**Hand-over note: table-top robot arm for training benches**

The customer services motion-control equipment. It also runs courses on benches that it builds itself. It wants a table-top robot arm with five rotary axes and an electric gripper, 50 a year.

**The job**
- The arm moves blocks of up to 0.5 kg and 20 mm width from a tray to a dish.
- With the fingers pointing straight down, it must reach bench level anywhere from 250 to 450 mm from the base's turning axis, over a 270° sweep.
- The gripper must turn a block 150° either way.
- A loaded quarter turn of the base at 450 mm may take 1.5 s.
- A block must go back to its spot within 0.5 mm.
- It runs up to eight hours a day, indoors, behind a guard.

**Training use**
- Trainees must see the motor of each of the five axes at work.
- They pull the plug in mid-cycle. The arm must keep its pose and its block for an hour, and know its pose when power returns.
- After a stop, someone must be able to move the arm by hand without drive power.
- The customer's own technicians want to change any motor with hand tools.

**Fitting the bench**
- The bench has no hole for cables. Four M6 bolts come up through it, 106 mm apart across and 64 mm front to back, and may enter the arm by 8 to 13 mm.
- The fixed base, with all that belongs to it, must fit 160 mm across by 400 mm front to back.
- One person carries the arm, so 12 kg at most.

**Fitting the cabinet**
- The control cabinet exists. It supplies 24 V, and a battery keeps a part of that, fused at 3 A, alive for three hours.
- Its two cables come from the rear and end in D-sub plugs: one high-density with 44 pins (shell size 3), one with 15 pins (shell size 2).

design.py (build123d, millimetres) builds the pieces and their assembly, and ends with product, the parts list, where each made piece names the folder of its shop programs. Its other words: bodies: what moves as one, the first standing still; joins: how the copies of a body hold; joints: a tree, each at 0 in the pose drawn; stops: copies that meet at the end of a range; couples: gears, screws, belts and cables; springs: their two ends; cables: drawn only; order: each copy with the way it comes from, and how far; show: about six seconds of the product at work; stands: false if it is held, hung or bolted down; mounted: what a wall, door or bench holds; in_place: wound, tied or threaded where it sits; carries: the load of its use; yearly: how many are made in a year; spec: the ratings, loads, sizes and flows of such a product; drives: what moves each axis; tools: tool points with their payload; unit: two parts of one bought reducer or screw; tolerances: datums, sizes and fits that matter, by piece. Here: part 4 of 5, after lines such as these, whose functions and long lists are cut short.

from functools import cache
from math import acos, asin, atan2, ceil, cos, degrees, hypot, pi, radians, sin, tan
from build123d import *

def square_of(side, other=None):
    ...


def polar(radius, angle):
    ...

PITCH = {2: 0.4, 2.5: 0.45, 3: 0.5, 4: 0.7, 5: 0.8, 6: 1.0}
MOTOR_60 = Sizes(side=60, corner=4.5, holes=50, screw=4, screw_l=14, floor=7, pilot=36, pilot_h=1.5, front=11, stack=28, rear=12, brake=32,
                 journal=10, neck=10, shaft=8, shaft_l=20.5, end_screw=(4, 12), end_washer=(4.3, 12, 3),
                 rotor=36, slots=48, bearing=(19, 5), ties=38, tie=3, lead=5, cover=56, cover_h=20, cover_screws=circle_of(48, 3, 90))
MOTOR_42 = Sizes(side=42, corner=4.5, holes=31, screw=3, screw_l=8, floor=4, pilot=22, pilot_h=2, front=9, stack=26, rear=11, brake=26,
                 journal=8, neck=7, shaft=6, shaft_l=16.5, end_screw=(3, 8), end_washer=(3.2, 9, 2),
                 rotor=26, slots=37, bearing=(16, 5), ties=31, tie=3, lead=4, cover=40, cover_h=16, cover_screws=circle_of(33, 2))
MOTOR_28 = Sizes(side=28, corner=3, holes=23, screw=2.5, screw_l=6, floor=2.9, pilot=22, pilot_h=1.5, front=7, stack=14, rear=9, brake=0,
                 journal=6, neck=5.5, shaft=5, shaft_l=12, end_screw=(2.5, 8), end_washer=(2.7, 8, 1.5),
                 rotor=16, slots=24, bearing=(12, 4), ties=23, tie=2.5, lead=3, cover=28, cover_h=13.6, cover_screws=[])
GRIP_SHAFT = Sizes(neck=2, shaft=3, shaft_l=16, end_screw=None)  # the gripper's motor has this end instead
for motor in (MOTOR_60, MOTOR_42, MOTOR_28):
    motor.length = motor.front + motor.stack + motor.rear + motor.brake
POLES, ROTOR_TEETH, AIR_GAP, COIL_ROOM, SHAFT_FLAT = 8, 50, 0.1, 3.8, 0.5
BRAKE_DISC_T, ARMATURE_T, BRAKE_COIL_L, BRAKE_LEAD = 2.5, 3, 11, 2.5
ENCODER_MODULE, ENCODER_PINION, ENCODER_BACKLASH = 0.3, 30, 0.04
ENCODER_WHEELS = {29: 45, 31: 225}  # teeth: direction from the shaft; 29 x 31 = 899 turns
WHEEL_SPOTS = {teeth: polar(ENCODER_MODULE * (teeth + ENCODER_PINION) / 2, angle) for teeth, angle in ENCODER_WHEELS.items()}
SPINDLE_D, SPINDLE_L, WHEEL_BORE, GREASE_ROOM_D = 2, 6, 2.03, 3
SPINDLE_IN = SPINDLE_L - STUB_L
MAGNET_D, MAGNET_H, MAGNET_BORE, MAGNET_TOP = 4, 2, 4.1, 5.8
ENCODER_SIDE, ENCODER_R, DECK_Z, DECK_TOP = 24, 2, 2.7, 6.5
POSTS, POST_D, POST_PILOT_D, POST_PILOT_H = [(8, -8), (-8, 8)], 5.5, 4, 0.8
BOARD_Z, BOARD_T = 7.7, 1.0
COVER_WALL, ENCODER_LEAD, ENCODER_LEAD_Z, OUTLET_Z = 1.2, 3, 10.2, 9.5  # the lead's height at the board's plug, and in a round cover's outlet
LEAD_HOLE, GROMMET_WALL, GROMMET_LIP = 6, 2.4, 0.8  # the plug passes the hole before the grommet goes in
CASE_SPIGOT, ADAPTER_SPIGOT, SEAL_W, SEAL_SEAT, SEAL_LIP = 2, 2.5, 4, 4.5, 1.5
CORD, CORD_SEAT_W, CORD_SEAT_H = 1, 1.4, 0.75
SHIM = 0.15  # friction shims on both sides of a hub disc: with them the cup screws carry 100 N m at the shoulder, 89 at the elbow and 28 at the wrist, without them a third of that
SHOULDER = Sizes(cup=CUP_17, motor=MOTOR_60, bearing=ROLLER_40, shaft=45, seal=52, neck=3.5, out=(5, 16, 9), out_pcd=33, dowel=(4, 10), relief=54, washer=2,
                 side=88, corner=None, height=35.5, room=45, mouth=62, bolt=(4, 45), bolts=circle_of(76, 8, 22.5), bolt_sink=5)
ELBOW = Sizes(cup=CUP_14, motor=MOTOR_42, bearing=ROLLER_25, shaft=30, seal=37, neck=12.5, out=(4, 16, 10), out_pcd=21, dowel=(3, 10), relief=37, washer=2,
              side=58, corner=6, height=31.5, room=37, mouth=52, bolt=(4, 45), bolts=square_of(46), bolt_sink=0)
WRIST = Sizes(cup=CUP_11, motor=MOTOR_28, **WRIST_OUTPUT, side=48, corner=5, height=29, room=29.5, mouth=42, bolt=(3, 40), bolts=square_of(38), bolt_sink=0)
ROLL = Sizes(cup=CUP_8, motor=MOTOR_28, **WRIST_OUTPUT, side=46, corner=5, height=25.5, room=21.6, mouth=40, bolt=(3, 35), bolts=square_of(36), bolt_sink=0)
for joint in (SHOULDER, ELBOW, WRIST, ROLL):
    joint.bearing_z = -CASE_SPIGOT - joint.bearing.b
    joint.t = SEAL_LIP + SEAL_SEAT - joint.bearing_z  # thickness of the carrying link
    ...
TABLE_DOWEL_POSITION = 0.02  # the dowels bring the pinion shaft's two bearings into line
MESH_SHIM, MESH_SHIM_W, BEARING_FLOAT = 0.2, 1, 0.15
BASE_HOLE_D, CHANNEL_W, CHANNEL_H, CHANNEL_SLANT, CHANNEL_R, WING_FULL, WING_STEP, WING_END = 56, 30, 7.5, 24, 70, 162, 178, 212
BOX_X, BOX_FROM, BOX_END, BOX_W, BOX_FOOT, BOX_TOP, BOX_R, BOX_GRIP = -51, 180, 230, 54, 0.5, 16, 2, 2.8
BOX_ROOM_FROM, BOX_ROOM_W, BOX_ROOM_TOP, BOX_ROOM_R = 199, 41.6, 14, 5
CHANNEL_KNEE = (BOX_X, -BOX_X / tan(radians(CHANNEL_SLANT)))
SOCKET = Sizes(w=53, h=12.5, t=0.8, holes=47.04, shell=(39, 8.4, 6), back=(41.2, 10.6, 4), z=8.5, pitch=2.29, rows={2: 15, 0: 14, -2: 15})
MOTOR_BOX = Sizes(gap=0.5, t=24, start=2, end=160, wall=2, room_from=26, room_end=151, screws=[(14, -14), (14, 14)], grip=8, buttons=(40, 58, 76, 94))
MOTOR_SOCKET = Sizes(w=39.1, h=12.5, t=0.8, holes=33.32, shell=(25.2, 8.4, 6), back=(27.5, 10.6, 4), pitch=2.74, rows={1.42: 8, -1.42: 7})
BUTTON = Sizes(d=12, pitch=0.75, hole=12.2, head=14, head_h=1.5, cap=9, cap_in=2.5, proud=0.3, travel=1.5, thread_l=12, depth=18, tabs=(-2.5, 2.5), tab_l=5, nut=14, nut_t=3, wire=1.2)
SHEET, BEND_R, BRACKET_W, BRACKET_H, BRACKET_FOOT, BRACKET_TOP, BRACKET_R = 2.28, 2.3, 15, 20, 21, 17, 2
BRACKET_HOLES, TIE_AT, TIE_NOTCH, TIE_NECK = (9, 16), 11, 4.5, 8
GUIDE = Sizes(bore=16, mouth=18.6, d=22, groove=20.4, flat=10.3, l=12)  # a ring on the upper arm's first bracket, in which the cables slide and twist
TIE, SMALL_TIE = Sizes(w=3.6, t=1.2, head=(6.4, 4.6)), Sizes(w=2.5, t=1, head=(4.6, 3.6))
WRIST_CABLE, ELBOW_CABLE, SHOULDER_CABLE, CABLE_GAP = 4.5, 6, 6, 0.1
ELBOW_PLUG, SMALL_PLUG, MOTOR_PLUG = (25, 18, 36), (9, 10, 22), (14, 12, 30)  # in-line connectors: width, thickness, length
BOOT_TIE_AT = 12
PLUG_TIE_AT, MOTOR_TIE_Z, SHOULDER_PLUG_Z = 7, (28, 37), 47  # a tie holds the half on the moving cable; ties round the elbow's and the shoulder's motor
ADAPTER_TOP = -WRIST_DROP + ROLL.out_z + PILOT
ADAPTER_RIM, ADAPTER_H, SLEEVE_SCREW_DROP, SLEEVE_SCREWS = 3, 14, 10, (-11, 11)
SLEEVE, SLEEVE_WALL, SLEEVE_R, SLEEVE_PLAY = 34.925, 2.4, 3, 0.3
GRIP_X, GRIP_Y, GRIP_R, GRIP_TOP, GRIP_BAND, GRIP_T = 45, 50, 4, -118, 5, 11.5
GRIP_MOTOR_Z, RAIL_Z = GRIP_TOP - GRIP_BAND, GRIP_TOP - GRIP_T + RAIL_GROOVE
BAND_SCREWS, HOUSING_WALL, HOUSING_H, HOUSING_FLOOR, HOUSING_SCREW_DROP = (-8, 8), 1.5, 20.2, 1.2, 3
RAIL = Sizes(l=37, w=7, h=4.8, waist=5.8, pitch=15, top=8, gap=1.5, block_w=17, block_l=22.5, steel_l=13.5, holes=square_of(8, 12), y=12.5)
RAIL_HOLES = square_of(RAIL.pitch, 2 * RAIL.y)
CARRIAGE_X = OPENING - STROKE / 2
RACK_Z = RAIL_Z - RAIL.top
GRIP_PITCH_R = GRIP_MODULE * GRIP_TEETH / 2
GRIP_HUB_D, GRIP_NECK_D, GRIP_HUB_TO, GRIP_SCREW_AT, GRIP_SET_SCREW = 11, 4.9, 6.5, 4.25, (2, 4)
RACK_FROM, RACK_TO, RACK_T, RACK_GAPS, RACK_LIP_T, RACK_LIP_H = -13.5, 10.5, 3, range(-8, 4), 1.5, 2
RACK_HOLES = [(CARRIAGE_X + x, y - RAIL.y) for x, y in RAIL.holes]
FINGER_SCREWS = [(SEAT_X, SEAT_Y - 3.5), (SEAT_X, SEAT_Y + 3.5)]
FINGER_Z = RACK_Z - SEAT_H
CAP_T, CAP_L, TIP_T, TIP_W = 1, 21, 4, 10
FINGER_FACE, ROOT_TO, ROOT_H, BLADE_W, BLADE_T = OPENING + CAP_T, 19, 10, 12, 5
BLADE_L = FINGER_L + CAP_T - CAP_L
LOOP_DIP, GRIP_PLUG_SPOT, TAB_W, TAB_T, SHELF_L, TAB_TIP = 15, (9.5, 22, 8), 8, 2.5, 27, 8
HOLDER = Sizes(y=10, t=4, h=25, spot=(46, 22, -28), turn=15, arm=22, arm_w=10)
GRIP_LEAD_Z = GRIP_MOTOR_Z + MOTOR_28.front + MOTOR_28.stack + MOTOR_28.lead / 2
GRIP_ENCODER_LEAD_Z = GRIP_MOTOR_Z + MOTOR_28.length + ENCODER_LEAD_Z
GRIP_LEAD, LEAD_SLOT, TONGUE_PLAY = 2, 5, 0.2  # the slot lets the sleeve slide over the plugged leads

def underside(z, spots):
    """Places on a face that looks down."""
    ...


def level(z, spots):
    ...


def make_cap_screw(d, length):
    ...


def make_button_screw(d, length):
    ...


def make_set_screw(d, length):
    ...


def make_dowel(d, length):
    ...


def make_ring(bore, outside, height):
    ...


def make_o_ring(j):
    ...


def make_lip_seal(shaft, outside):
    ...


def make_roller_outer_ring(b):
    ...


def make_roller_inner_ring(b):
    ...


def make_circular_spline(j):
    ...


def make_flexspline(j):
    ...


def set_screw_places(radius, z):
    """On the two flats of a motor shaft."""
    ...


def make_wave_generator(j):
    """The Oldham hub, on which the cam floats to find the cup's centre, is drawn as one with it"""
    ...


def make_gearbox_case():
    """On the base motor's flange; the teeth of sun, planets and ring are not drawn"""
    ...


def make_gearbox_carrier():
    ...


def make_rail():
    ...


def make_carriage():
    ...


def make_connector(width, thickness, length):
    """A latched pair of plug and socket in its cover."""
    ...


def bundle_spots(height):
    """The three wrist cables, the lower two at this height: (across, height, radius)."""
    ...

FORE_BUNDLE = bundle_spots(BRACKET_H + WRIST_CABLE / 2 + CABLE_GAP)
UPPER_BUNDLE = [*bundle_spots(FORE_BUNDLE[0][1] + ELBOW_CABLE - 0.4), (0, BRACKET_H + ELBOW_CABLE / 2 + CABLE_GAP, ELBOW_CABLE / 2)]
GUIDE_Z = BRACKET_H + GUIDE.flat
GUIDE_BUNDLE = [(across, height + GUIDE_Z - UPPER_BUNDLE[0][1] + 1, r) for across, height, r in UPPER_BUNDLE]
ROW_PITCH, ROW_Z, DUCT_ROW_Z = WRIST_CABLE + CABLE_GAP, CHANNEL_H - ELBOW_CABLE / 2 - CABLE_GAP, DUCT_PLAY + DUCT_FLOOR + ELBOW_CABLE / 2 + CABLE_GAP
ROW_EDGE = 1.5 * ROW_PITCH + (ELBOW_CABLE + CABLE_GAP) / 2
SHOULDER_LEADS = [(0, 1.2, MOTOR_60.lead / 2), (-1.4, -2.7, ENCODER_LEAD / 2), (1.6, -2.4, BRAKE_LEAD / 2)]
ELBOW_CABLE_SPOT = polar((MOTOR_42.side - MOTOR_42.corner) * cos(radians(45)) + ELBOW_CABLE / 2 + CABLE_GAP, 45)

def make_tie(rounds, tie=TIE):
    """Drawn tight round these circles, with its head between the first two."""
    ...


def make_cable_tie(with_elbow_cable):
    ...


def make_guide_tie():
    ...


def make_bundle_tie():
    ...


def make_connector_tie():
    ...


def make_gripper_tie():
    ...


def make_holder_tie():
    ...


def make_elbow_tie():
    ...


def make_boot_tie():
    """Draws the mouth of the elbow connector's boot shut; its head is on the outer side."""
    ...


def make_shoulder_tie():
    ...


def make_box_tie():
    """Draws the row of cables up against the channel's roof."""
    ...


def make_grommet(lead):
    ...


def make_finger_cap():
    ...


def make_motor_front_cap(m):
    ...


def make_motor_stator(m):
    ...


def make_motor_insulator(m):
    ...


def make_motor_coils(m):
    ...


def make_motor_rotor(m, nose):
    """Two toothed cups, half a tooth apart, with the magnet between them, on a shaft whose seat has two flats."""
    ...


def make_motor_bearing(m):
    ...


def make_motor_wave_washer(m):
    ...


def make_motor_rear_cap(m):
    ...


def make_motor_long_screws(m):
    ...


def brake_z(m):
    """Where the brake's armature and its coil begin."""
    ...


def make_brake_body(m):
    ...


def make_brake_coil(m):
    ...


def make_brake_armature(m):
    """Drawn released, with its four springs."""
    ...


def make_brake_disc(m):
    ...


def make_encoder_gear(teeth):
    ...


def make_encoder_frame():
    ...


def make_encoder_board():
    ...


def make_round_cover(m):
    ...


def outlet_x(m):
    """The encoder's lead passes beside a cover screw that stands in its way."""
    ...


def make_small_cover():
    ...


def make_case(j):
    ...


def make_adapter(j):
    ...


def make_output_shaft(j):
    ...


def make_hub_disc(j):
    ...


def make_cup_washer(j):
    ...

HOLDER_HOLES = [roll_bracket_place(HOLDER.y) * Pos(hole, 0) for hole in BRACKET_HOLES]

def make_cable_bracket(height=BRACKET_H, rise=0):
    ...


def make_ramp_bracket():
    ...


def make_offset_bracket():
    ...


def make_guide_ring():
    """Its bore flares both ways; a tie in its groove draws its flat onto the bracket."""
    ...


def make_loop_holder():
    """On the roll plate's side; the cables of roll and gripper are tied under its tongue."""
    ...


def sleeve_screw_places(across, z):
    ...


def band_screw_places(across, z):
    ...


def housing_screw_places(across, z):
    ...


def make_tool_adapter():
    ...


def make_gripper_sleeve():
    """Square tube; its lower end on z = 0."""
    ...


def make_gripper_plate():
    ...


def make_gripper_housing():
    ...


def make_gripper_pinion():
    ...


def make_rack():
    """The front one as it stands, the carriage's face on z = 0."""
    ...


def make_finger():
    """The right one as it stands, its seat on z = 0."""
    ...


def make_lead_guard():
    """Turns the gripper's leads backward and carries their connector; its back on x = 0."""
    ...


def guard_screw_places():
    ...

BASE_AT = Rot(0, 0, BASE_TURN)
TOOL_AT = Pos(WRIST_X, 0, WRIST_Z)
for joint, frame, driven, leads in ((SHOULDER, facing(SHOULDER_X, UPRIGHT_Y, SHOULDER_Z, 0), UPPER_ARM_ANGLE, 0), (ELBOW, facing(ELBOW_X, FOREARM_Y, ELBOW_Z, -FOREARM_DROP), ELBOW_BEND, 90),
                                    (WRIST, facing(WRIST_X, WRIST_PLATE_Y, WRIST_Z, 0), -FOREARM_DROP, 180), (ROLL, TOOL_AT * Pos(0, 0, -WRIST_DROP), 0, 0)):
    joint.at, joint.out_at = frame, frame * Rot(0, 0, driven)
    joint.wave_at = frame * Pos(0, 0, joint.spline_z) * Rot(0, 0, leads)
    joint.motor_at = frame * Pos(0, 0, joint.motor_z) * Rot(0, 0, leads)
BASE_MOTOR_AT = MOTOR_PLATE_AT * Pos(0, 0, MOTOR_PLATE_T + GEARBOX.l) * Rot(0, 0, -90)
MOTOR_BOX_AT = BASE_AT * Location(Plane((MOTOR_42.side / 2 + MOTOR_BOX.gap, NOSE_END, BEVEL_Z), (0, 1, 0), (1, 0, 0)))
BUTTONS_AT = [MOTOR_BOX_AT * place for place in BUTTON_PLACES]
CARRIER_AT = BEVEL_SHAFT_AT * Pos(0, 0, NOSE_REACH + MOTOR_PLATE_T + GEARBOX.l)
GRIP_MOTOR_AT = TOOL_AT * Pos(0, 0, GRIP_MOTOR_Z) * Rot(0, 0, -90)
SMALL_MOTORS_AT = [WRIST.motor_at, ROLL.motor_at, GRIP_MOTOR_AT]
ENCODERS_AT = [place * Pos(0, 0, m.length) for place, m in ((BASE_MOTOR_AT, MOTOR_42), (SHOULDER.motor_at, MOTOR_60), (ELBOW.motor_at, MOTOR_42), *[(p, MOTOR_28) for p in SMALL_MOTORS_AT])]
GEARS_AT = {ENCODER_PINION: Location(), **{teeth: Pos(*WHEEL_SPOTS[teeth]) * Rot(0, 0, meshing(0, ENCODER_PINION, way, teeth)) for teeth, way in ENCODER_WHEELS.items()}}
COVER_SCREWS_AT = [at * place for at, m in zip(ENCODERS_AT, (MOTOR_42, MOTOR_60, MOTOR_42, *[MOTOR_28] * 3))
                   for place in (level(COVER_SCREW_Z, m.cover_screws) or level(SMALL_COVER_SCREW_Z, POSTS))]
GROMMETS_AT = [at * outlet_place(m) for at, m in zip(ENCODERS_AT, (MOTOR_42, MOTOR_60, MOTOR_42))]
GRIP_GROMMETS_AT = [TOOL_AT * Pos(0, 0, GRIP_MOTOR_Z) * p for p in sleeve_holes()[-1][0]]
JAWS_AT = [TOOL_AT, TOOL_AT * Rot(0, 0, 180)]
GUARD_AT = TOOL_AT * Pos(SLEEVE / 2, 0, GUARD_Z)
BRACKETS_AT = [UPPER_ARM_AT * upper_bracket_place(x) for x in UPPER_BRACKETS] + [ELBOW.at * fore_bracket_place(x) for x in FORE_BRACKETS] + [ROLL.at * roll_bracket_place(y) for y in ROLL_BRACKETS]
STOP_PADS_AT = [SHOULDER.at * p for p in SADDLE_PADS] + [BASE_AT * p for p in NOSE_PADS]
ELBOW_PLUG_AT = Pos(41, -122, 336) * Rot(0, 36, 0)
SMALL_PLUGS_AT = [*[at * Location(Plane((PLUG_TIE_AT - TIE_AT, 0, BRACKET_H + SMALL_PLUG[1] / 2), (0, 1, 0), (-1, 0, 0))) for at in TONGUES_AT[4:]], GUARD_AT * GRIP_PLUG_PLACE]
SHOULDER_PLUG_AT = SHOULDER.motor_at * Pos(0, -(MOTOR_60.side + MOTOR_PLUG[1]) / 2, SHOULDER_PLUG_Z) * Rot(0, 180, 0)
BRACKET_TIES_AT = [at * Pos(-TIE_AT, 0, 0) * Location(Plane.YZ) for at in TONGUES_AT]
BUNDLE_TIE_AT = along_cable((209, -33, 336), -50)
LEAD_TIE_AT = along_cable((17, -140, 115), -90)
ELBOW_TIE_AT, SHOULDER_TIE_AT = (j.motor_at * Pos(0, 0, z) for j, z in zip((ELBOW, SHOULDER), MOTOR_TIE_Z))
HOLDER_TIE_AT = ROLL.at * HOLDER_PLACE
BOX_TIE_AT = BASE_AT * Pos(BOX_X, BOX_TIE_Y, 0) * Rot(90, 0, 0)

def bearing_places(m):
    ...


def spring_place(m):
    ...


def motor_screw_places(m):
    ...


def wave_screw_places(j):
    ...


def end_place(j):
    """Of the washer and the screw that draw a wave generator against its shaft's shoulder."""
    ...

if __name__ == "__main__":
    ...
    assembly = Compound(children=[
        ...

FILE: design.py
        WRIST.at * Pos(0, 0, WRIST.height) * make_adapter(WRIST),  # Wrist adapter-1
        *[WRIST.at * p * make_cap_screw(*WRIST.bolt) for p in level(WRIST.motor_z - WRIST.bolt_sink, WRIST.bolts)],  # Wrist case screw
        *[WRIST.motor_at * p * make_cap_screw(WRIST.motor.screw, WRIST.motor.screw_l) for p in motor_screw_places(WRIST.motor)],  # Wrist motor screw

        ROLL.at * Pos(0, 0, ROLL.bearing_z - SEAL_SEAT) * make_lip_seal(ROLL.shaft, ROLL.seal),  # Roll lip seal-1
        ROLL.at * Pos(0, 0, ROLL.bearing_z) * make_roller_outer_ring(ROLL.bearing),  # Roll bearing outer ring-1
        ROLL.at * Pos(0, 0, ROLL.bearing_z) * make_roller_inner_ring(ROLL.bearing),  # Roll bearing inner ring-1
        ROLL.out_at * make_output_shaft(ROLL),  # Roll output shaft-1
        ROLL.out_at * Pos(*ROLL.dowel_spot, ROLL.out_z - ROLL.dowel[1] / 2) * make_dowel(*ROLL.dowel),  # Roll output dowel-1
        *[ROLL.out_at * p * make_cap_screw(*ROLL.out[:2]) for p in underside(ROLL.out_z - ROLL.out[2], ROLL.out_holes)],  # Roll output screw
        ROLL.out_at * make_hub_disc(ROLL),  # Roll hub disc-1
        ROLL.out_at * Pos(0, 0, ROLL.spline_z) * make_flexspline(ROLL),  # Roll flexspline-1
        ROLL.out_at * Pos(0, 0, ROLL.washer_z) * make_cup_washer(ROLL),  # Roll cup washer-1
        *[ROLL.out_at * p * make_cap_screw(*ROLL.cup.cup_screw) for p in level(ROLL.washer_z + ROLL.washer, ROLL.cup_holes)],  # Roll cup screw
        ROLL.at * make_case(ROLL),  # Roll case-1
        ROLL.at * Pos(0, 0, ROLL.spline_z) * make_circular_spline(ROLL),  # Roll circular spline-1
        *[ROLL.at * p * make_cap_screw(*ROLL.cup.screw) for p in level(ROLL.spline_z + ROLL.cup.w, ROLL.spline_holes)],  # Roll spline screw
        ROLL.wave_at * make_wave_generator(ROLL),  # Roll wave generator-1
        *[ROLL.wave_at * p * make_set_screw(*ROLL.cup.set) for p in wave_screw_places(ROLL)],  # Roll set screw
        end_place(ROLL) * make_ring(*ROLL.motor.end_washer),  # Roll end washer-1
        end_place(ROLL) * Rot(180, 0, 0) * make_cap_screw(*ROLL.motor.end_screw),  # Roll end screw-1
        ROLL.at * Pos(0, 0, ROLL.height - CORD_SEAT_H / 2) * make_o_ring(ROLL),  # Roll O-ring-1
        ROLL.at * Pos(0, 0, ROLL.height) * make_adapter(ROLL),  # Roll adapter-1
        *[ROLL.at * p * make_cap_screw(*ROLL.bolt) for p in level(ROLL.motor_z - ROLL.bolt_sink, ROLL.bolts)],  # Roll case screw
        *[ROLL.motor_at * p * make_cap_screw(ROLL.motor.screw, ROLL.motor.screw_l) for p in motor_screw_places(ROLL.motor)],  # Roll motor screw

        BASE_MOTOR_AT * make_motor_front_cap(MOTOR_42),  # Base motor front cap-1
        BASE_MOTOR_AT * make_motor_stator(MOTOR_42),  # Base motor stator-1
        BASE_MOTOR_AT * make_motor_insulator(MOTOR_42),  # Base motor insulator-1
        BASE_MOTOR_AT * make_motor_coils(MOTOR_42),  # Base motor coils-1
        BASE_MOTOR_AT * make_motor_rotor(MOTOR_42, MOTOR_42),  # Base motor rotor-1
        BASE_MOTOR_AT * make_motor_rear_cap(MOTOR_42),  # Base motor rear cap-1
        BASE_MOTOR_AT * make_motor_long_screws(MOTOR_42),  # Base motor long screws-1
        *[BASE_MOTOR_AT * p * make_motor_bearing(MOTOR_42) for p in bearing_places(MOTOR_42)],  # Base motor bearing
        BASE_MOTOR_AT * spring_place(MOTOR_42) * make_motor_wave_washer(MOTOR_42),  # Base motor wave washer-1
        BASE_MOTOR_AT * make_brake_body(MOTOR_42),  # Base brake body-1
        BASE_MOTOR_AT * Pos(0, 0, brake_z(MOTOR_42)[1]) * make_brake_coil(MOTOR_42),  # Base brake coil-1
        BASE_MOTOR_AT * Pos(0, 0, brake_z(MOTOR_42)[0]) * make_brake_armature(MOTOR_42),  # Base brake armature-1
        BASE_MOTOR_AT * Pos(0, 0, brake_z(MOTOR_42)[0] - BRAKE_DISC_T - 0.1) * make_brake_disc(MOTOR_42),  # Base brake disc-1
        BASE_MOTOR_AT * make_gearbox_case(),  # Base gearbox case-1
        CARRIER_AT * make_gearbox_carrier(),  # Base gearbox carrier-1

        SHOULDER.motor_at * make_motor_front_cap(MOTOR_60),  # Shoulder motor front cap-1
        SHOULDER.motor_at * make_motor_stator(MOTOR_60),  # Shoulder motor stator-1
        SHOULDER.motor_at * make_motor_insulator(MOTOR_60),  # Shoulder motor insulator-1
        SHOULDER.motor_at * make_motor_coils(MOTOR_60),  # Shoulder motor coils-1
        SHOULDER.motor_at * make_motor_rotor(MOTOR_60, MOTOR_60),  # Shoulder motor rotor-1
        SHOULDER.motor_at * make_motor_rear_cap(MOTOR_60),  # Shoulder motor rear cap-1
        SHOULDER.motor_at * make_motor_long_screws(MOTOR_60),  # Shoulder motor long screws-1
        *[SHOULDER.motor_at * p * make_motor_bearing(MOTOR_60) for p in bearing_places(MOTOR_60)],  # Shoulder motor bearing
        SHOULDER.motor_at * spring_place(MOTOR_60) * make_motor_wave_washer(MOTOR_60),  # Shoulder motor wave washer-1
        SHOULDER.motor_at * make_brake_body(MOTOR_60),  # Shoulder brake body-1
        SHOULDER.motor_at * Pos(0, 0, brake_z(MOTOR_60)[1]) * make_brake_coil(MOTOR_60),  # Shoulder brake coil-1
        SHOULDER.motor_at * Pos(0, 0, brake_z(MOTOR_60)[0]) * make_brake_armature(MOTOR_60),  # Shoulder brake armature-1
        SHOULDER.motor_at * Pos(0, 0, brake_z(MOTOR_60)[0] - BRAKE_DISC_T - 0.1) * make_brake_disc(MOTOR_60),  # Shoulder brake disc-1

        ELBOW.motor_at * make_motor_front_cap(MOTOR_42),  # Elbow motor front cap-1
        ELBOW.motor_at * make_motor_stator(MOTOR_42),  # Elbow motor stator-1
        ELBOW.motor_at * make_motor_insulator(MOTOR_42),  # Elbow motor insulator-1
        ELBOW.motor_at * make_motor_coils(MOTOR_42),  # Elbow motor coils-1
        ELBOW.motor_at * make_motor_rotor(MOTOR_42, MOTOR_42),  # Elbow motor rotor-1
        ELBOW.motor_at * make_motor_rear_cap(MOTOR_42),  # Elbow motor rear cap-1
        ELBOW.motor_at * make_motor_long_screws(MOTOR_42),  # Elbow motor long screws-1
        *[ELBOW.motor_at * p * make_motor_bearing(MOTOR_42) for p in bearing_places(MOTOR_42)],  # Elbow motor bearing
        ELBOW.motor_at * spring_place(MOTOR_42) * make_motor_wave_washer(MOTOR_42),  # Elbow motor wave washer-1
        ELBOW.motor_at * make_brake_body(MOTOR_42),  # Elbow brake body-1
        ELBOW.motor_at * Pos(0, 0, brake_z(MOTOR_42)[1]) * make_brake_coil(MOTOR_42),  # Elbow brake coil-1
        ELBOW.motor_at * Pos(0, 0, brake_z(MOTOR_42)[0]) * make_brake_armature(MOTOR_42),  # Elbow brake armature-1
        ELBOW.motor_at * Pos(0, 0, brake_z(MOTOR_42)[0] - BRAKE_DISC_T - 0.1) * make_brake_disc(MOTOR_42),  # Elbow brake disc-1

        *[at * make_motor_front_cap(MOTOR_28) for at in SMALL_MOTORS_AT],  # Small motor front cap
        *[at * make_motor_stator(MOTOR_28) for at in SMALL_MOTORS_AT],  # Small motor stator
        *[at * make_motor_insulator(MOTOR_28) for at in SMALL_MOTORS_AT],  # Small motor insulator
        *[at * make_motor_coils(MOTOR_28) for at in SMALL_MOTORS_AT],  # Small motor coils
        *[at * make_motor_rotor(MOTOR_28, MOTOR_28) for at in SMALL_MOTORS_AT[:2]],  # Small motor rotor
        GRIP_MOTOR_AT * make_motor_rotor(MOTOR_28, GRIP_SHAFT),  # Gripper motor rotor-1
        *[at * make_motor_rear_cap(MOTOR_28) for at in SMALL_MOTORS_AT],  # Small motor rear cap
        *[at * make_motor_long_screws(MOTOR_28) for at in SMALL_MOTORS_AT],  # Small motor long screws
        *[at * p * make_motor_bearing(MOTOR_28) for at in SMALL_MOTORS_AT for p in bearing_places(MOTOR_28)],  # Small motor bearing
        *[at * spring_place(MOTOR_28) * make_motor_wave_washer(MOTOR_28) for at in SMALL_MOTORS_AT],  # Small motor wave washer

        *[at * make_encoder_gear(ENCODER_PINION) for at in ENCODERS_AT],  # Encoder pinion
        *[at * p * make_dowel(SPINDLE_D, SPINDLE_L) for at in ENCODERS_AT for p in level(-SPINDLE_IN, WHEEL_SPOTS.values())],  # Encoder spindle
        *[at * GEARS_AT[29] * make_encoder_gear(29) for at in ENCODERS_AT],  # Encoder wheel 29
        *[at * GEARS_AT[31] * make_encoder_gear(31) for at in ENCODERS_AT],  # Encoder wheel 31
        *[at * p * Pos(0, 0, MAGNET_TOP - MAGNET_H) * make_ring(0, MAGNET_D, MAGNET_H) for at in ENCODERS_AT for p in GEARS_AT.values()],  # Encoder magnet
        *[at * make_encoder_frame() for at in ENCODERS_AT],  # Encoder frame
        *[at * Pos(0, 0, BOARD_Z) * make_encoder_board() for at in ENCODERS_AT],  # Encoder board
        *[at * p * make_cap_screw(2, 12) for at in ENCODERS_AT[:3] for p in level(BOARD_Z + BOARD_T, POSTS)],  # Board screw
        ENCODERS_AT[1] * make_round_cover(MOTOR_60),  # Large encoder cover-1
        *[ENCODERS_AT[k] * make_round_cover(MOTOR_42) for k in (0, 2)],  # Medium encoder cover
        *[at * make_small_cover() for at in ENCODERS_AT[3:]],  # Small encoder cover
        *[at * make_cap_screw(2, 16) for at in COVER_SCREWS_AT],  # Cover screw

        TOOL_AT * Pos(0, 0, ADAPTER_TOP) * make_tool_adapter(),  # Tool adapter-1
        TOOL_AT * Pos(0, 0, GRIP_MOTOR_Z) * make_gripper_sleeve(),  # Gripper sleeve-1
        *[TOOL_AT * p * make_button_screw(3, 8) for p in sleeve_screw_places(SLEEVE, ADAPTER_TOP - SLEEVE_SCREW_DROP)],  # Sleeve screw
        TOOL_AT * Pos(0, 0, GRIP_TOP) * make_gripper_plate(),  # Gripper plate-1
        *[TOOL_AT * p * make_cap_screw(2, 8) for p in band_screw_places(GRIP_X, GRIP_TOP - GRIP_BAND / 2)],  # Gripper plate screw
        *[GRIP_MOTOR_AT * p * make_cap_screw(MOTOR_28.screw, MOTOR_28.screw_l) for p in motor_screw_places(MOTOR_28)],  # Gripper motor screw
        GRIP_MOTOR_AT * make_gripper_pinion(),  # Gripper pinion-1
        GRIP_MOTOR_AT * set_screw_places(GRIP_SHAFT.shaft / 2 - SHAFT_FLAT + GRIP_SET_SCREW[1], -GRIP_SCREW_AT)[0] * make_set_screw(*GRIP_SET_SCREW),  # Gripper set screw-1
        *[at * Pos(0, -RAIL.y, RAIL_Z) * Rot(180, 0, 0) * make_rail() for at in JAWS_AT],  # Jaw rail
        *[TOOL_AT * p * make_cap_screw(2, 6) for p in underside(RAIL_Z - 2.5, RAIL_HOLES)],  # Rail screw
        *[at * Pos(CARRIAGE_X, -RAIL.y, RAIL_Z) * Rot(180, 0, 0) * make_carriage() for at in JAWS_AT],  # Jaw carriage
        *[at * Pos(0, 0, RACK_Z) * make_rack() for at in JAWS_AT],  # Rack
        *[at * p * make_cap_screw(2, 5) for at in JAWS_AT for p in underside(RACK_Z - RACK_T, RACK_HOLES)],  # Rack screw
        TOOL_AT * Pos(0, 0, GRIP_MOTOR_Z) * make_gripper_housing(),  # Gripper housing-1
        *[TOOL_AT * p * make_button_screw(3, 6) for p in housing_screw_places(GRIP_Y, GRIP_MOTOR_Z - HOUSING_SCREW_DROP)],  # Housing screw
        *[at * Pos(0, 0, FINGER_Z) * make_finger() for at in JAWS_AT],  # Finger
        *[at * p * make_cap_screw(3, 16) for at in JAWS_AT for p in underside(FINGER_Z - ROOT_H, FINGER_SCREWS)],  # Finger screw
        *[at * Pos(FINGER_FACE + TIP_T / 2, 0, FINGER_Z - BLADE_L) * make_finger_cap() for at in JAWS_AT],  # Finger cap
        *[at * make_grommet(ENCODER_LEAD) for at in GROMMETS_AT],  # Grommet
        *[at * make_grommet(GRIP_LEAD) for at in GRIP_GROMMETS_AT],  # Gripper grommet
        GUARD_AT * make_lead_guard(),  # Lead guard-1
        *[GUARD_AT * p * make_cap_screw(2, 5) for p in guard_screw_places()],  # Guard screw

        *[at * make_cable_bracket() for at in (*BRACKETS_AT[:3], BRACKETS_AT[5])],  # Cable bracket
        BRACKETS_AT[3] * make_ramp_bracket(),  # Ramp bracket-1
        BRACKETS_AT[4] * make_offset_bracket(),  # Offset bracket-1
        *[at * Pos(x, 0, SHEET) * make_button_screw(3, 6) for at in BRACKETS_AT for x in BRACKET_HOLES],  # Bracket screw
        BRACKET_TIES_AT[0] * Pos(0, GUIDE_Z) * make_guide_ring(),  # Guide ring-1
        BRACKET_TIES_AT[0] * make_guide_tie(),  # Guide tie-1
        BRACKET_TIES_AT[1] * make_cable_tie(True),  # Upper arm cable tie-1
        *[at * make_cable_tie(False) for at in BRACKET_TIES_AT[2:4]],  # Forearm cable tie
        *[at * make_connector_tie() for at in BRACKET_TIES_AT[4:]],  # Connector tie
        SMALL_PLUGS_AT[2] * Pos(0, 0, PLUG_TIE_AT) * make_gripper_tie(),  # Gripper tie-1
        ROLL.at * make_loop_holder(),  # Loop holder-1
        *[ROLL.at * p * Pos(0, 0, HOLDER.t) * make_button_screw(3, 8) for p in HOLDER_HOLES],  # Holder screw
        HOLDER_TIE_AT * make_holder_tie(),  # Holder tie-1
        ELBOW_TIE_AT * make_elbow_tie(),  # Elbow motor tie-1
        SHOULDER_TIE_AT * make_shoulder_tie(),  # Shoulder motor tie-1
        BOX_TIE_AT * make_box_tie(),  # Box tie-1
        BUNDLE_TIE_AT * make_bundle_tie(),  # Bundle tie-1
        LEAD_TIE_AT * make_tie(SHOULDER_LEADS, SMALL_TIE),  # Lead tie-1
        SHOULDER_PLUG_AT * make_connector(*MOTOR_PLUG),  # Shoulder connector-1
        ELBOW_PLUG_AT * make_connector(*ELBOW_PLUG),  # Elbow connector-1
        ELBOW_PLUG_AT * Pos(0, 0, BOOT_TIE_AT) * make_boot_tie(),  # Boot tie-1
        *[at * make_connector(*SMALL_PLUG) for at in SMALL_PLUGS_AT],  # Small connector
    ])


# ================================================================ product
def copies(name, count, first=1):
    return [f"{name}-{k}" for k in range(first, first + count)]


def point(frame, *local):
    return [round(v, 3) for v in (frame * Pos(*local)).position]


def way(frame, *local):
    return [round(v, 5) for v in (frame * Pos(*local)).position - frame.position]


def made(folder, material, finish):
    return {"folder": folder, "material": material, "finish": finish}


def bought(name, material, finish, grams, **more):
    return {"bought": name, "material": material, "finish": finish, "grams": grams, **more}


def screw(d, length, standard="ISO4762", finish="stainless steel"):
    return {"bought": f"{standard} M{d}x{length}", "finish": finish}


def hardened_pin(d, length, grams):
    return bought(f"hardened dowel pin {d} m6 x {length}, steel, ISO 8734", "hardened steel, 60 HRC", "ground steel", grams)


def table_dowel_holes(places):
    return {"general": "ISO 2768-mK", "features": [{"at": point(p, 0, 0, -2), "size": "H7", "position": TABLE_DOWEL_POSITION} for p in places]}

def threads(d, places, depth):
    return [{"male": False, "d": d, "pitch": PITCH[d], "from": point(p, 0, 0, 0), "to": point(p, 0, 0, -depth)} for p in places]


def put(names, frame, toward, travel):
    return {"put": [names] if isinstance(names, str) else names, "from": way(frame, *toward), "travel": travel}


def each_out(names, places, travel):
    """Each comes along its own z."""
    return [put(name, place, Z, travel) for name, place in zip(names, places)]


X, Y, Z, MINUS_X, MINUS_Y, MINUS_Z = (1, 0, 0), (0, 1, 0), (0, 0, 1), (-1, 0, 0), (0, -1, 0), (0, 0, -1)
WORLD = Location()
ALUMINIUM, SHAFT_STEEL = "aluminium 6061-T6", "alloy steel 42CrMo4"
MATT, BRIGHT, BLACK, BLACKENED = "#a9a69f anodised aluminium", "#c2c3c4 anodised aluminium", "#222426 anodised aluminium", "blackened steel"
MOTOR_PARTS = {"motor front cap": ("die-cast aluminium", "#5c5e60 paint"), "motor stator": ("laminated steel", "black paint"), "motor insulator": ("nylon", "white plastic"),
               "motor coils": ("copper", "copper"), "motor rotor": ("steel", "ground steel"), "motor rear cap": ("die-cast aluminium", "#5c5e60 paint"),
               "motor long screws": ("steel", "zinc steel"), "motor bearing": ("bearing steel", "bright steel"), "motor wave washer": ("spring steel", "blackened steel"),
               "brake body": ("steel", "#46484a paint"), "brake coil": ("copper", "copper"), "brake armature": ("steel", "bright steel"), "brake disc": ("friction lining", "brown plastic")}


def motor_pieces(prefix, m, name, grams):
    entries = {f"{prefix} {part}": bought(name, *look, g) for (part, look), g in zip(MOTOR_PARTS.items(), grams)}
    entries[f"{prefix} {'brake body' if m.brake else 'motor rear cap'}"]["threads"] = threads(2, level(m.length - POST_PILOT_H, POSTS), 5 - POST_PILOT_H) + threads(2, level(m.length, m.cover_screws), 5)
    entries[f"{prefix} motor rotor"]["threads"] = threads(m.end_screw[0], underside(-m.shaft_l, [(0, 0)]), m.end_screw[1])
    if m is not MOTOR_60:
        entries[f"{prefix} motor front cap"]["threads"] = threads(m.screw, underside(0, square_of(m.holes)), m.front - m.tie)
    return entries


def tie_piece(tie, length, grams):
    return bought(f"cable tie {tie.w} x {length}, nylon, {180 if tie is TIE else 80} N", "pa66", "black nylon", grams, flexible=True)


def shim_piece(size, grams):
    return bought(f"diamond-coated friction shim for the output boss of a size {size} cup, {SHIM} thick", "steel", "grey steel", grams)


def mesh_shim_piece(b):
    return bought(f"bearing shim {b.od - 2 * MESH_SHIM_W} x {b.od - 0.1} x {MESH_SHIM}, chosen from a set in steps of 0.02", "spring steel", "bright steel", 0.05)


def roller_pieces(prefix, b, load, grams):
    name = f"crossed roller bearing {b.d} x {b.od} x {b.b}, split outer ring, {load} kN"
    return {f"{prefix} bearing {ring} ring": bought(name, "bearing steel", "ground steel", g) for ring, g in zip(("outer", "inner"), grams)}


def joint_pieces(prefix, j, name, grams):
    c, folder, thin = j.cup, prefix.lower(), {"flexible": True} if j.motor is MOTOR_28 else {}
    bore, outside, t = j.motor.end_washer
    return {f"{prefix} case": made(f"{folder}_case", ALUMINIUM, BRIGHT), f"{prefix} adapter": made(f"{folder}_adapter", ALUMINIUM, BRIGHT),
            f"{prefix} output shaft": made(f"{folder}_output_shaft", SHAFT_STEEL, BLACKENED), f"{prefix} hub disc": made(f"{folder}_hub_disc", "steel C45", "bright steel"),
            f"{prefix} cup washer": made(f"{folder}_cup_washer", "steel C45", "bright steel"),
            f"{prefix} circular spline": bought(name, "cast iron", "grey steel", grams[0]), f"{prefix} flexspline": bought(name, "alloy steel", "bright steel", grams[1], **thin),
            f"{prefix} wave generator": bought(name, "bearing steel", "bright steel", grams[2], threads=threads(c.set[0], set_screw_places(c.hub / 2, c.w + c.p / 2), (c.hub - j.motor.shaft) / 2)),
            f"{prefix} lip seal": bought(f"slim shaft seal G {j.shaft} x {j.seal} x {SEAL_W}, NBR", "rubber", "black rubber", round(j.seal / 16, 1)),
            f"{prefix} O-ring": {"bought": f"ORING {j.mouth}x{CORD}"}, f"{prefix} output dowel": {"bought": "ISO2338 {}x{}".format(*j.dowel)},
            f"{prefix} output screw": screw(*j.out[:2]), f"{prefix} cup screw": screw(*c.cup_screw, finish=BLACKENED), f"{prefix} spline screw": screw(*c.screw, finish=BLACKENED),
            f"{prefix} end screw": screw(*j.motor.end_screw, finish=BLACKENED),
            f"{prefix} end washer": bought(f"thick washer {bore} x {outside} x {t}, hardened steel", "steel", BLACKENED, round(0.0062 * (outside ** 2 - bore ** 2) * t, 1)),
            f"{prefix} set screw": screw(*c.set, "ISO4026", BLACKENED), f"{prefix} case screw": screw(*j.bolt, finish=BLACKENED), f"{prefix} motor screw": screw(j.motor.screw, j.motor.screw_l, finish=BLACKENED)}


# axis: name of its motor's pieces, which copy of them, the body that carries it, its cover
AXES = {"base": ("Base", 1, "base", "Medium encoder cover-1"), "shoulder": ("Shoulder", 1, "turret", "Large encoder cover-1"), "elbow": ("Elbow", 1, "forearm", "Medium encoder cover-2"),
        "wrist": ("Small", 1, "wrist bracket", "Small encoder cover-1"), "roll": ("Small", 2, "wrist bracket", "Small encoder cover-2"), "grip": ("Small", 3, "gripper", "Small encoder cover-3")}
NUMBER = {axis: k + 1 for k, axis in enumerate(AXES)}
COVER_SCREWS = dict(zip(AXES, (copies("Cover screw", count, first) for count, first in ((2, 1), (3, 3), (2, 6), (2, 8), (2, 10), (2, 12)))))


BRAKED = ("base", "shoulder", "elbow")
RELEASED = (*BRAKED, "wrist")  # by a button each
SHIMS = {"Shoulder": copies("Friction shim", 2), "Elbow": copies("Elbow friction shim", 2), "Wrist": copies("Wrist friction shim", 2), "Roll": []}


def motor_copies(axis):
    """Those that stand, and those that turn."""
    prefix, k = AXES[axis][:2]
    braked, rotor = axis in BRAKED, "Gripper motor rotor-1" if axis == "grip" else f"{prefix} motor rotor-{k}"
    standing = [f"{prefix} {part}-{k}" for part in MOTOR_PARTS if part not in ("motor rotor", "motor bearing", "brake disc") and (braked or part.startswith("motor"))]
    return standing + copies(f"{prefix} motor bearing", 2, 2 * k - 1), [rotor] + [f"{prefix} brake disc-1"] * braked


def encoder_gears(axis):
    """Each gear with its magnet: pinion, 29, 31."""
    k = NUMBER[axis]
    return [[f"{gear}-{k}", f"Encoder magnet-{3 * k - 2 + i}"] for i, gear in enumerate(("Encoder pinion", "Encoder wheel 29", "Encoder wheel 31"))]


def spindles(axis):
    return copies("Encoder spindle", 2, 2 * NUMBER[axis] - 1)


def motor_back(axis):
    prefix, k = AXES[axis][:2]
    return f"{prefix} {'brake body' if axis in BRAKED else 'motor rear cap'}-{k}"


def board_screws(axis):
    return copies("Board screw", 2, 2 * NUMBER[axis] - 1) * (NUMBER[axis] <= 3)


def cover_grommet(axis):
    return [f"Grommet-{NUMBER[axis]}"] * (NUMBER[axis] <= 3)


def standing(axis):
    k = NUMBER[axis]
    return [*motor_copies(axis)[0], *spindles(axis), f"Encoder frame-{k}", f"Encoder board-{k}", *board_screws(axis), AXES[axis][3], *COVER_SCREWS[axis], *cover_grommet(axis)]


def turning(axis):
    return motor_copies(axis)[1] + encoder_gears(axis)[0]


def fixed_side(prefix, j):
    return [*[f"{prefix} {part}-1" for part in ("lip seal", "bearing outer ring", "case", "circular spline", "O-ring", "adapter")], *copies(f"{prefix} spline screw", j.cup.n),
            *copies(f"{prefix} case screw", len(j.bolts)), *copies(f"{prefix} motor screw", 4), *standing(prefix.lower())]


def output_side(prefix):
    return [*[f"{prefix} {part}-1" for part in ("bearing inner ring", "output shaft", "output dowel", "hub disc", "flexspline", "cup washer")],
            *copies(f"{prefix} output screw", 6), *copies(f"{prefix} cup screw", 6), *SHIMS[prefix]]


def wheel_groups(axis):
    """Each wheel gets its magnet aside, and then its grease."""
    at = ENCODERS_AT[NUMBER[axis] - 1]
    return [{"group": f"{axis} wheel {teeth}", "steps": [{"put": [wheel]}, put(magnet, at, Z, 10)]} for teeth, (wheel, magnet) in zip(ENCODER_WHEELS, encoder_gears(axis)[1:])]


def motor_steps(axis):
    """A motor gets its encoder."""
    at, k, (pinion, magnet) = ENCODERS_AT[NUMBER[axis] - 1], NUMBER[axis], encoder_gears(axis)[0]
    later = [spindles(axis), [pinion], [magnet], *[[f"@{axis} wheel {teeth}"] for teeth in ENCODER_WHEELS], [f"Encoder frame-{k}"], [f"Encoder board-{k}"], board_screws(axis),
             [AXES[axis][3]], COVER_SCREWS[axis]]
    return [{"put": sum(motor_copies(axis), [])}, *[put(names, at, Z, 25) for names in later if names], *[put(name, at, Y, 10) for name in cover_grommet(axis)]]


def drive_group(prefix, j):
    """Motor, adapter and wave generator, built aside."""
    return {"group": f"{prefix} drive", "steps": [
        *motor_steps(prefix.lower()), put(f"{prefix} adapter-1", j.at, MINUS_Z, 35), put(copies(f"{prefix} motor screw", 4), j.at, Z if j is SHOULDER else MINUS_Z, 110 if j is SHOULDER else 25),
        *[put(f"{prefix} {part}-1", j.at, MINUS_Z, 20) for part in ("wave generator", "end washer", "end screw")],
        *each_out(copies(f"{prefix} set screw", 2), [j.wave_at * p for p in wave_screw_places(j)], 15)]}


def joint_steps(prefix, j):
    """The joint is built into the link that carries it."""
    front = lambda *names: put([n if n[-1].isdigit() or n[0] == "@" else f"{prefix} {n}-1" for n in names], j.at, Z, 60)
    disc = [front(SHIMS[prefix][0]), front("hub disc"), front(SHIMS[prefix][1])] if j.shim else [front("hub disc")]
    return [front("lip seal"), front("bearing outer ring", "bearing inner ring"), put(f"@{prefix} shaft", j.at, MINUS_Z, 45), *disc, front("flexspline"), front("cup washer"),
            front(*copies(f"{prefix} cup screw", 6)), front("case"), front("circular spline"), front(*copies(f"{prefix} spline screw", j.cup.n)), front("O-ring"), front(f"@{prefix} drive"),
            front(*copies(f"{prefix} case screw", len(j.bolts)))]


BRACKETS = [*copies("Cable bracket", 3), "Ramp bracket-1", "Offset bracket-1", "Cable bracket-4"]


def bracket_steps(first):
    return [step for k in (first, first + 1) for step in (put(BRACKETS[k - 1], BRACKETS_AT[k - 1], Z, 20), put(copies("Bracket screw", 2, 2 * k - 1), BRACKETS_AT[k - 1], Z, 25))]


def pad_steps(first):
    return [step for k in (first, first + 1) for step in (put(f"Stop pad-{k}", STOP_PADS_AT[k - 1], Z, 8), put(copies("Pad screw", 2, 2 * k - 1), STOP_PADS_AT[k - 1], Z, 15))]


def button_steps(k):
    at = BUTTONS_AT[k - 1]
    return [put([f"Release button {part}-{k}" for part in ("body", "cap")], at, Z, 25), {"put": [f"Release button nut-{k}"], "path": [way(at, 0, 0, -BUTTON.depth - BUTTON.tab_l), way(at, -MOTOR_BOX.t, 0, 0)]}]


def jaw(k):
    return [f"Jaw carriage-{k}", f"Rack-{k}", f"Finger-{k}", f"Finger cap-{k}", *copies("Rack screw", 4, 4 * k - 3), *copies("Finger screw", 2, 2 * k - 1)]


def hinge(name, on, moves, frame, axis, **more):
    return {"name": name, "type": "hinge", "on": on, "moves": moves, "at": point(frame, 0, 0, 0), "axis": way(frame, *axis), **more}


def drive(axis, rated, peak, speed):
    prefix, k = AXES[axis][:2]
    return {"joint": axis, "by": [f"{prefix} motor stator-{k}", motor_copies(axis)[1][0]], "rated": rated, "peak": peak, "speed": speed, "brake": axis in BRAKED}


WAVE_JOINTS = {"Shoulder": SHOULDER, "Elbow": ELBOW, "Wrist": WRIST, "Roll": ROLL}
MM_PER_DEGREE = radians(GRIP_PITCH_R)
BASE_MOTOR = "hybrid stepper motor 42 mm, double shaft, 0.55 N m, 1.7 A, with 24 V spring brake 0.1 N m and planetary gearbox 3 to 1, 15 arcmin"
SMALL_MOTOR = "hybrid stepper motor 28 mm, double shaft, 0.095 N m, 1 A"
PUSH_BUTTON = "panel push button 12 mm, momentary, flush, 2 A"
TIES = {**dict(zip(["Guide tie-1", "Upper arm cable tie-1", *copies("Forearm cable tie", 2), *copies("Connector tie", 2)], BRACKETS)), "Gripper tie-1": "Lead guard-1",
        "Holder tie-1": "Loop holder-1", "Elbow motor tie-1": "Elbow motor stator-1", "Shoulder motor tie-1": "Shoulder motor stator-1", "Box tie-1": "Base plate-1",
        "Boot tie-1": "Elbow connector-1"}


def heading(stations):
    """Each station (body, point) gets the direction that a springy cable takes there, unless it has its own."""
    spots = [Vector(station[1]) for station in stations]
    steps = [b - a for a, b in zip(spots, spots[1:])]
    ways = [Vector(station[2] if len(station) > 2 else step).normalized() for station, step in zip(stations, [*steps, steps[-1]])]
    for k in [k for k in range(1, len(steps)) if len(stations[k]) == 2] * 8:
        before, after = ((3 * step.normalized() - neighbour) / step.length for step, neighbour in ((steps[k - 1], ways[k - 1]), (steps[k], ways[k + 1])))
        ways[k] = (before + after).normalized()
    return [(station[0], spot, toward) for station, spot, toward in zip(stations, spots, ways)]


def beside(stations, across, out=0.0):
    """A strand that runs beside these stations."""
    side, strand = Vector(Y), []
    for body, spot, toward in heading(stations):
        side = (side - toward * side.dot(toward)).normalized()
        strand.append((body, spot + side * across + toward.cross(side) * out, toward))
    return strand


def cable(d, stations, finish="black rubber"):
    return {"d": d, "finish": finish, "through": [[body, [round(v, 2) for v in spot], [round(v, 3) for v in toward]] for body, spot, toward in heading(stations)]}


def on(body, *spots):
    return [(body, spot) for spot in spots]


def tied(body, at, spot, half=2.0):
    """Straight through a tie."""
    return [(body, point(at, *spot[:2], z), way(at, *Z)) for z in (-half, half)]


def clamped(k, spot):
    return tied("upper arm" if k <= 2 else "forearm", BRACKET_TIES_AT[k - 1], spot)


def lead(body, at, m, part):
    """Where a lead leaves its winding or board, and the outside of the motor."""
    x, inside, outside, z = {"motor": (0, m.slots / 2, m.side / 2, m.front + m.stack + m.lead / 2), "brake": (0, 0.44 * m.slots, m.side / 2, brake_z(m)[1] + BRAKE_COIL_L / 2),
                             "encoder": (outlet_x(m), ENCODER_SIDE / 2, m.cover / 2 + 3 * bool(m.cover_screws), m.length + ENCODER_LEAD_Z)}[part]
    grommet = part == "encoder" and bool(m.cover_screws)
    beyond = [(x, y, m.length + OUTLET_Z) for y in (min(inside + 11, outside - GROMMET_WALL - GROMMET_LIP), outside + 1)] if grommet else [(x, outside + 1, z)]
    return [(body, point(at, *spot), way(at, *Y)) for spot in [(0.7 * x, inside, z), *beyond]]


def plug_end(body, at, size, end, x=0.0, y=0.0):
    return [(body, point(at, x, y, end * size[2] / 2), way(at, 0, 0, -end))]


def quarter_turn(body, at, radius):
    """From a frame's origin along its y, and round to its z."""
    return [(body, point(at, 0, polar(radius, angle)[1], radius - polar(radius, angle)[0]), way(at, 0, *polar(1, angle))) for angle in (0, 45, 90)]


def from_socket(side, radius, beyond, gather=0.0):
    """From the base socket through the box's tie and side by side along the duct, then up its trumpet, so far beyond the axis and so much nearer the middle."""
    straight = lambda y, z: ("base", point(BASE_AT, BOX_X + side, y, z), way(BASE_AT, *MINUS_Y))
    slant, knee = BASE_AT * Rot(0, 0, CHANNEL_SLANT + 180) * Pos(-side, 0, DUCT_ROW_Z), CHANNEL_R * tan(radians(CHANNEL_SLANT / 2))
    foot, middle, mouth = (quarter_turn("base", slant * Pos(share * gather, beyond - radius), radius)[k] for k, share in enumerate((0, 0.4, 1)))
    return [straight(BOX_END - SOCKET.back[2], SOCKET.z - 2.6), straight(WING_END, ROW_Z), straight(BOX_ROOM_FROM, ROW_Z), straight(CHANNEL_KNEE[1] + knee, DUCT_ROW_Z),
            ("base", point(slant, 0, knee - hypot(*CHANNEL_KNEE), 0), way(slant, *Y)), foot, middle[:2], mouth]


def guided(spot):
    return tied("upper arm", BRACKET_TIES_AT[0], spot, GUIDE.l / 2)


def wrist_cable(k, tail):
    """One of the three that run side by side from the base's socket to the wrist; the bow behind the shoulder is the slack for leaning forward and for turning."""
    across, out, _ = spot = bundle_spots(0)[k]
    loop = lambda *stations, spread=1: beside(sum(stations, []), spread * across, spread * out)[1:-1]
    centre = lambda tie, bundle, end: clamped(tie, (0, bundle[0][1]))[end:][:1]
    ring, free = guided((0, GUIDE_BUNDLE[0][1])), tied("forearm", BUNDLE_TIE_AT, (0, 0))[:1]
    return cable(WRIST_CABLE, [
        *from_socket((0, ROW_PITCH, -ROW_PITCH)[k], 18, -4),
        *loop(on("turret", (-1, 5, 25), (-3, 10, 54), (-20, 40, 80), (-40, 76, 98)), on("upper arm", (-47, 80, 130), (-31, 48, 156), (-1, 10, 170)), ring[:1], spread=1.25),
        *guided(GUIDE_BUNDLE[k]),
        *loop(ring[1:], on("upper arm", (39, -4, 247), (54, -4, 289)), centre(2, UPPER_BUNDLE, 0)), *clamped(2, UPPER_BUNDLE[k]),
        *loop(centre(2, UPPER_BUNDLE, 1), on("upper arm", (54, -4, 368), (50, -4, 400), (57, -6, 433)), on("forearm", (76, -10, 455), (99, -14, 461), (122, -19, 452), (144, -25, 426), (165, -31, 391)),
              centre(3, FORE_BUNDLE, 0)), *clamped(3, FORE_BUNDLE[k]),
        *tied("forearm", BUNDLE_TIE_AT, spot), *loop(free, on("forearm", (228, -33, 311), (252, -33, 286)), centre(4, FORE_BUNDLE, 0)), *clamped(4, FORE_BUNDLE[k]), *tail])


def in_holder(k):
    return tied("wrist bracket", HOLDER_TIE_AT, bundle_spots(0)[k], TAB_TIP / 2)


def at_motor_socket(across, height=MOTOR_BOX.t / 2):
    return [("base", point(MOTOR_BOX_AT, MOTOR_BOX.end - MOTOR_SOCKET.back[2], across, height), way(MOTOR_BOX_AT, *X))]


def button_wire(k, tab):
    """From a release button's tab, under the buttons behind it, to the base motor's socket."""
    drop, radius = BUTTON.depth + BUTTON.tab_l, 10 - 2 * k
    return cable(BUTTON.wire, [*quarter_turn("base", BUTTONS_AT[k] * Pos(tab, 0, -drop) * Rot(-90, 0, 0), radius), *at_motor_socket(MOTOR_42.side / 2 - drop - radius, MOTOR_BOX.t / 2 + tab)], "#b02a20 rubber")


def shoulder_lead(k, part, *arch):
    """Over the motor's side, through their tie, and into the connector under the motor."""
    across, out, r = SHOULDER_LEADS[k]
    under = beside([*tied("turret", LEAD_TIE_AT, (0, 0))[1:], *on("turret", (19, -147, 93), (26, -159, 86), (42, -164, 82), (57, -154, 81)), *plug_end("turret", SHOULDER_PLUG_AT, MOTOR_PLUG, -1)], across, out)
    return cable(2 * r, [*lead("turret", SHOULDER.motor_at, MOTOR_60, part), *on("turret", *arch), *tied("turret", LEAD_TIE_AT, (across, out)), *under[1:]], "#24282b rubber")


# Supply, from the control cabinet through the base socket and the base motor's socket:
#   motor rail 24 V 15 A, from a 400 W supply through the safety relay; the closed-loop stepper drivers of the five arm axes hang on it, each behind its fuse
#   the two-channel stop button makes those drivers brake their motors, and the relay opens 0.3 s later (stop category 1)
#   brake rail 24 V, fused 1 A, through the same relay and the brake outputs of drivers 1 to 3, so the brakes close on a stop and on a power cut
#   hold rail 24 V, fused 3 A, ahead of the relay and buffered by a 2.3 Ah battery for three hours, so it stays on through a stop, an open door and a power cut; it feeds
#     the gripper's driver, so the jaws keep their load; its 30 N can't hurt
#     the wrist, whose small motor has no brake: as the relay drops, its changeover contacts take the windings from driver 4 to a steady 1 A, which can't turn the motor
#       and holds 9.5 N m at the joint, against 1.5 N m of gravity and 4 N m when the shoulder's brake stops the arm
#     the four hold-to-release buttons on the motor box, from the front: base, shoulder, elbow, wrist; the first three feed a brake each, through a diode past the relay and the driver,
#       and the fourth works a relay that cuts the wrist's steady 1 A,
#       so that one axis at a time is moved by hand without drive power (ISO 10218-1); the arm is to be held meanwhile
#   encoder rail 5 V 0.5 A, shared by all six, from the drivers' logic supply, which stays on; each encoder answers its driver on an RS-485 pair
#   base: driver 1, 1.7 A, brake 0.1 A; motor, brake and encoder leads to 10 pins of the base motor's socket; the other 5 take the buttons' common feed and their returns to the cabinet
#   shoulder: driver 2, 2.8 A, brake 0.35 A; 6 mm cable of 10 cores to the shoulder connector, then motor, brake and encoder leads
#   elbow: driver 3, 1.7 A, brake 0.1 A; 6 mm cable of 10 cores to the elbow connector, then motor, brake and encoder leads
#   wrist, roll, gripper: drivers 4 to 6, 1 A; a 4.5 mm cable of 8 cores each to its small connector, then motor and encoder leads
#   the stop button stands at the cabinet, in series with the door switch of the guard that the open arm works in; the cabinet's earth wire goes to an earth screw of the table case
# the five cables from the base socket are torsion cables for 360 degrees a metre, laid untwisted at the middle of the base's range; each lies loose for 630 mm or more behind the box's tie,
# 450 of them past the duct's flat run, so it twists 250 degrees a metre: four slide in the guide ring up to the second bracket, and the shoulder's has a loop behind the upright
# the wrist's loop leaves the ramp bracket level and is not tied together: the wrist's cable bows to the offset bracket at the front, those of roll and gripper
# run to the holder at the rear, and the roll's turns back from there to its connector
# the gripper's loop of 260 mm rolls round the tool below the roll plate, 20 mm clear of it and bent no tighter than five diameters over the whole range
# a lead is drawn as one strand, without its cores or its plug on the encoder board
CABLES = [
    wrist_cable(0, [*on("forearm", (326, -38, 278)), *on("wrist bracket", (364, -80, 256), (353, -109, 221)), *plug_end("wrist bracket", SMALL_PLUGS_AT[0], SMALL_PLUG, 1)]),
    wrist_cable(1, [*on("forearm", (326, -28, 277)), *on("wrist bracket", (361, -26, 256), (344, -24, 200), (324, -9, 146)), *in_holder(0),
                    *on("wrist bracket", (320, 46, 141), (334, 45, 181), (338, 6, 206)), *plug_end("wrist bracket", SMALL_PLUGS_AT[1], SMALL_PLUG, 1)]),
    wrist_cable(2, [*on("forearm", (327, -32, 280)), *on("wrist bracket", (362, -34, 252), (343, -29, 201), (327, -22, 153)), *in_holder(1),
                    *on("wrist bracket", (321, 64, 135), (317, 103, 137), (314, 127, 128)), *on("gripper", (308, 138, 107), (303, 128, 84), (302, 104, 76), (305, 68, 88)), *plug_end("gripper", SMALL_PLUGS_AT[2], SMALL_PLUG, 1)]),
    cable(ELBOW_CABLE, [
        *from_socket(-ROW_EDGE, 21, 3, -3), *on("turret", (-6, -3, 55), (-11, 27, 83), (-25, 70, 93)), *on("upper arm", (-33, 85, 120), (-21, 56, 146), (6, 13, 162)), *guided(GUIDE_BUNDLE[3]),
        *on("upper arm", (44, -4, 245), (59, -4, 288)), *clamped(2, UPPER_BUNDLE[3]), *on("upper arm", (60, -4, 368), (56, -4, 400), (62, -6, 429)),
        *on("forearm", (78, -13, 446), (104, -27, 450), (130, -47, 441), (139, -70, 421), (126, -80, 393)), *tied("forearm", ELBOW_TIE_AT, ELBOW_CABLE_SPOT),
        *on("forearm", (109, -130, 380), (80, -133, 380), (60, -126, 371)), *plug_end("forearm", ELBOW_PLUG_AT, ELBOW_PLUG, 1, -6)]),
    cable(SHOULDER_CABLE, [
        *from_socket(ROW_EDGE, 21, 3, 3), *on("turret", (9, 6, 48), (21, 34, 62), (50, 66, 64), (86, 58, 66), (82, 22, 68), (38, 13, 70), (12, -8, 72), (14, -42, 76), (34, -51, 67), (63, -52, 62), (76, -70, 67), (69, -89, 79)),
        *plug_end("turret", SHOULDER_PLUG_AT, MOTOR_PLUG, 1)]),
    cable(MOTOR_42.lead, [*lead("forearm", ELBOW.motor_at, MOTOR_42, "motor"), *on("forearm", (93, -116, 369), (75, -118, 361)), *plug_end("forearm", ELBOW_PLUG_AT, ELBOW_PLUG, 1, 6, 3)]),
    cable(BRAKE_LEAD, [*lead("forearm", ELBOW.motor_at, MOTOR_42, "brake"), *on("forearm", (96, -134, 368), (79, -131, 356)), *plug_end("forearm", ELBOW_PLUG_AT, ELBOW_PLUG, 1, 10, -5)], "#d8602a rubber"),
    cable(ENCODER_LEAD, [*lead("forearm", ELBOW.motor_at, MOTOR_42, "encoder"), *on("forearm", (91, -156, 371), (78, -145, 354), (70, -132, 331), (58, -124, 318)),
                         ("forearm", point(ELBOW_PLUG_AT, ELBOW_PLUG[0] / 2, 0, -10), way(ELBOW_PLUG_AT, *MINUS_X))], "#7d8890 rubber"),
    shoulder_lead(0, "motor", (55, -120, 163), (36, -122, 169), (21, -127, 156)),
    shoulder_lead(1, "encoder", (61, -167, 164), (45, -167, 169), (20, -159, 154)),
    shoulder_lead(2, "brake", (54, -140, 165), (36, -140, 171), (17, -139, 154)),
    *[cable(MOTOR_28.lead, [*lead("wrist bracket", WRIST.motor_at, MOTOR_28, part), *on("wrist bracket", *spots), *plug_end("wrist bracket", SMALL_PLUGS_AT[0], SMALL_PLUG, -1, 0, y)])
      for part, y, spots in (("motor", 2, [(288, -115, 182), (309, -123, 180), (315, -130, 154), (322, -120, 149)]),
                             ("encoder", -2, [(288, -132, 182), (311, -132, 179), (319, -133, 158), (328, -119, 150)]))],
    *[cable(MOTOR_28.lead, [*lead("wrist bracket", ROLL.motor_at, MOTOR_28, part), *on("wrist bracket", *spots), *plug_end("wrist bracket", SMALL_PLUGS_AT[1], SMALL_PLUG, -1, x)])
      for part, x, spots in (("motor", 2, [(284, 29, 207), (304, 33, 187), (322, 20, 173), (322, 16, 157), (329, -3, 152), (330, -6, 155)]), ("encoder", -2, [(284, 31, 220), (304, 32, 194), (314, 15, 177), (316, 15, 162), (328, -7, 152)]))],
    *[cable(GRIP_LEAD, [*lead("gripper", GRIP_MOTOR_AT, MOTOR_28, part), *quarter_turn("gripper", TOOL_AT * Pos(SLEEVE / 2 + GROMMET_LIP, 0, z) * Rot(0, 0, -90) * Rot(0, turn, 0), 7),
                        *plug_end("gripper", SMALL_PLUGS_AT[2], SMALL_PLUG, -1, -1.7, y)])
      for part, z, turn, y in (("motor", GRIP_LEAD_Z, -90, 2.7), ("encoder", GRIP_ENCODER_LEAD_Z, -165, 0))],
    *[cable(d, [*lead("base", BASE_MOTOR_AT, MOTOR_42, part), *[("base", point(MOTOR_BOX_AT, *spot), way(MOTOR_BOX_AT, *X)) for spot in spots], *at_motor_socket(across, MOTOR_BOX.t / 2 + 2)])
      for part, d, across, spots in (("motor", MOTOR_42.lead, 9, [(113, 0, 14.5)]), ("brake", BRAKE_LEAD, 4, [(131, 1, 12)]), ("encoder", ENCODER_LEAD, 0, []))],
    *[button_wire(k, tab) for k in range(len(RELEASED)) for tab in BUTTON.tabs],
]

product = {
    "name": "Five-axis stepper robot arm with electric gripper",
    "yearly": 50,
    "pieces": {
        "Base plate": made("base_plate", ALUMINIUM, BLACK),
        "Connector box": made("connector_box", ALUMINIUM, BLACK),
        "Cable duct": made("cable_duct", "PA12", "black plastic"),
        "Motor box": made("motor_box", ALUMINIUM, BLACK),
        "Table case": made("table_case", ALUMINIUM, BLACK),
        "Bearing clamp ring": made("bearing_clamp_ring", ALUMINIUM, BLACK),
        "Output table": made("output_table", "steel C45", BLACKENED),
        "Ring gear": made("ring_gear", SHAFT_STEEL, "bright steel"),
        "Lash ring": made("lash_ring", SHAFT_STEEL, "bright steel"),
        "Lash spring": made("lash_spring", "spring steel", "bright steel"),
        "Lash collar": made("lash_collar", "steel C45", "bright steel"),
        "Pinion shaft": made("pinion_shaft", SHAFT_STEEL, "bright steel"),
        "Bevel shaft": made("bevel_shaft", SHAFT_STEEL, "bright steel"),
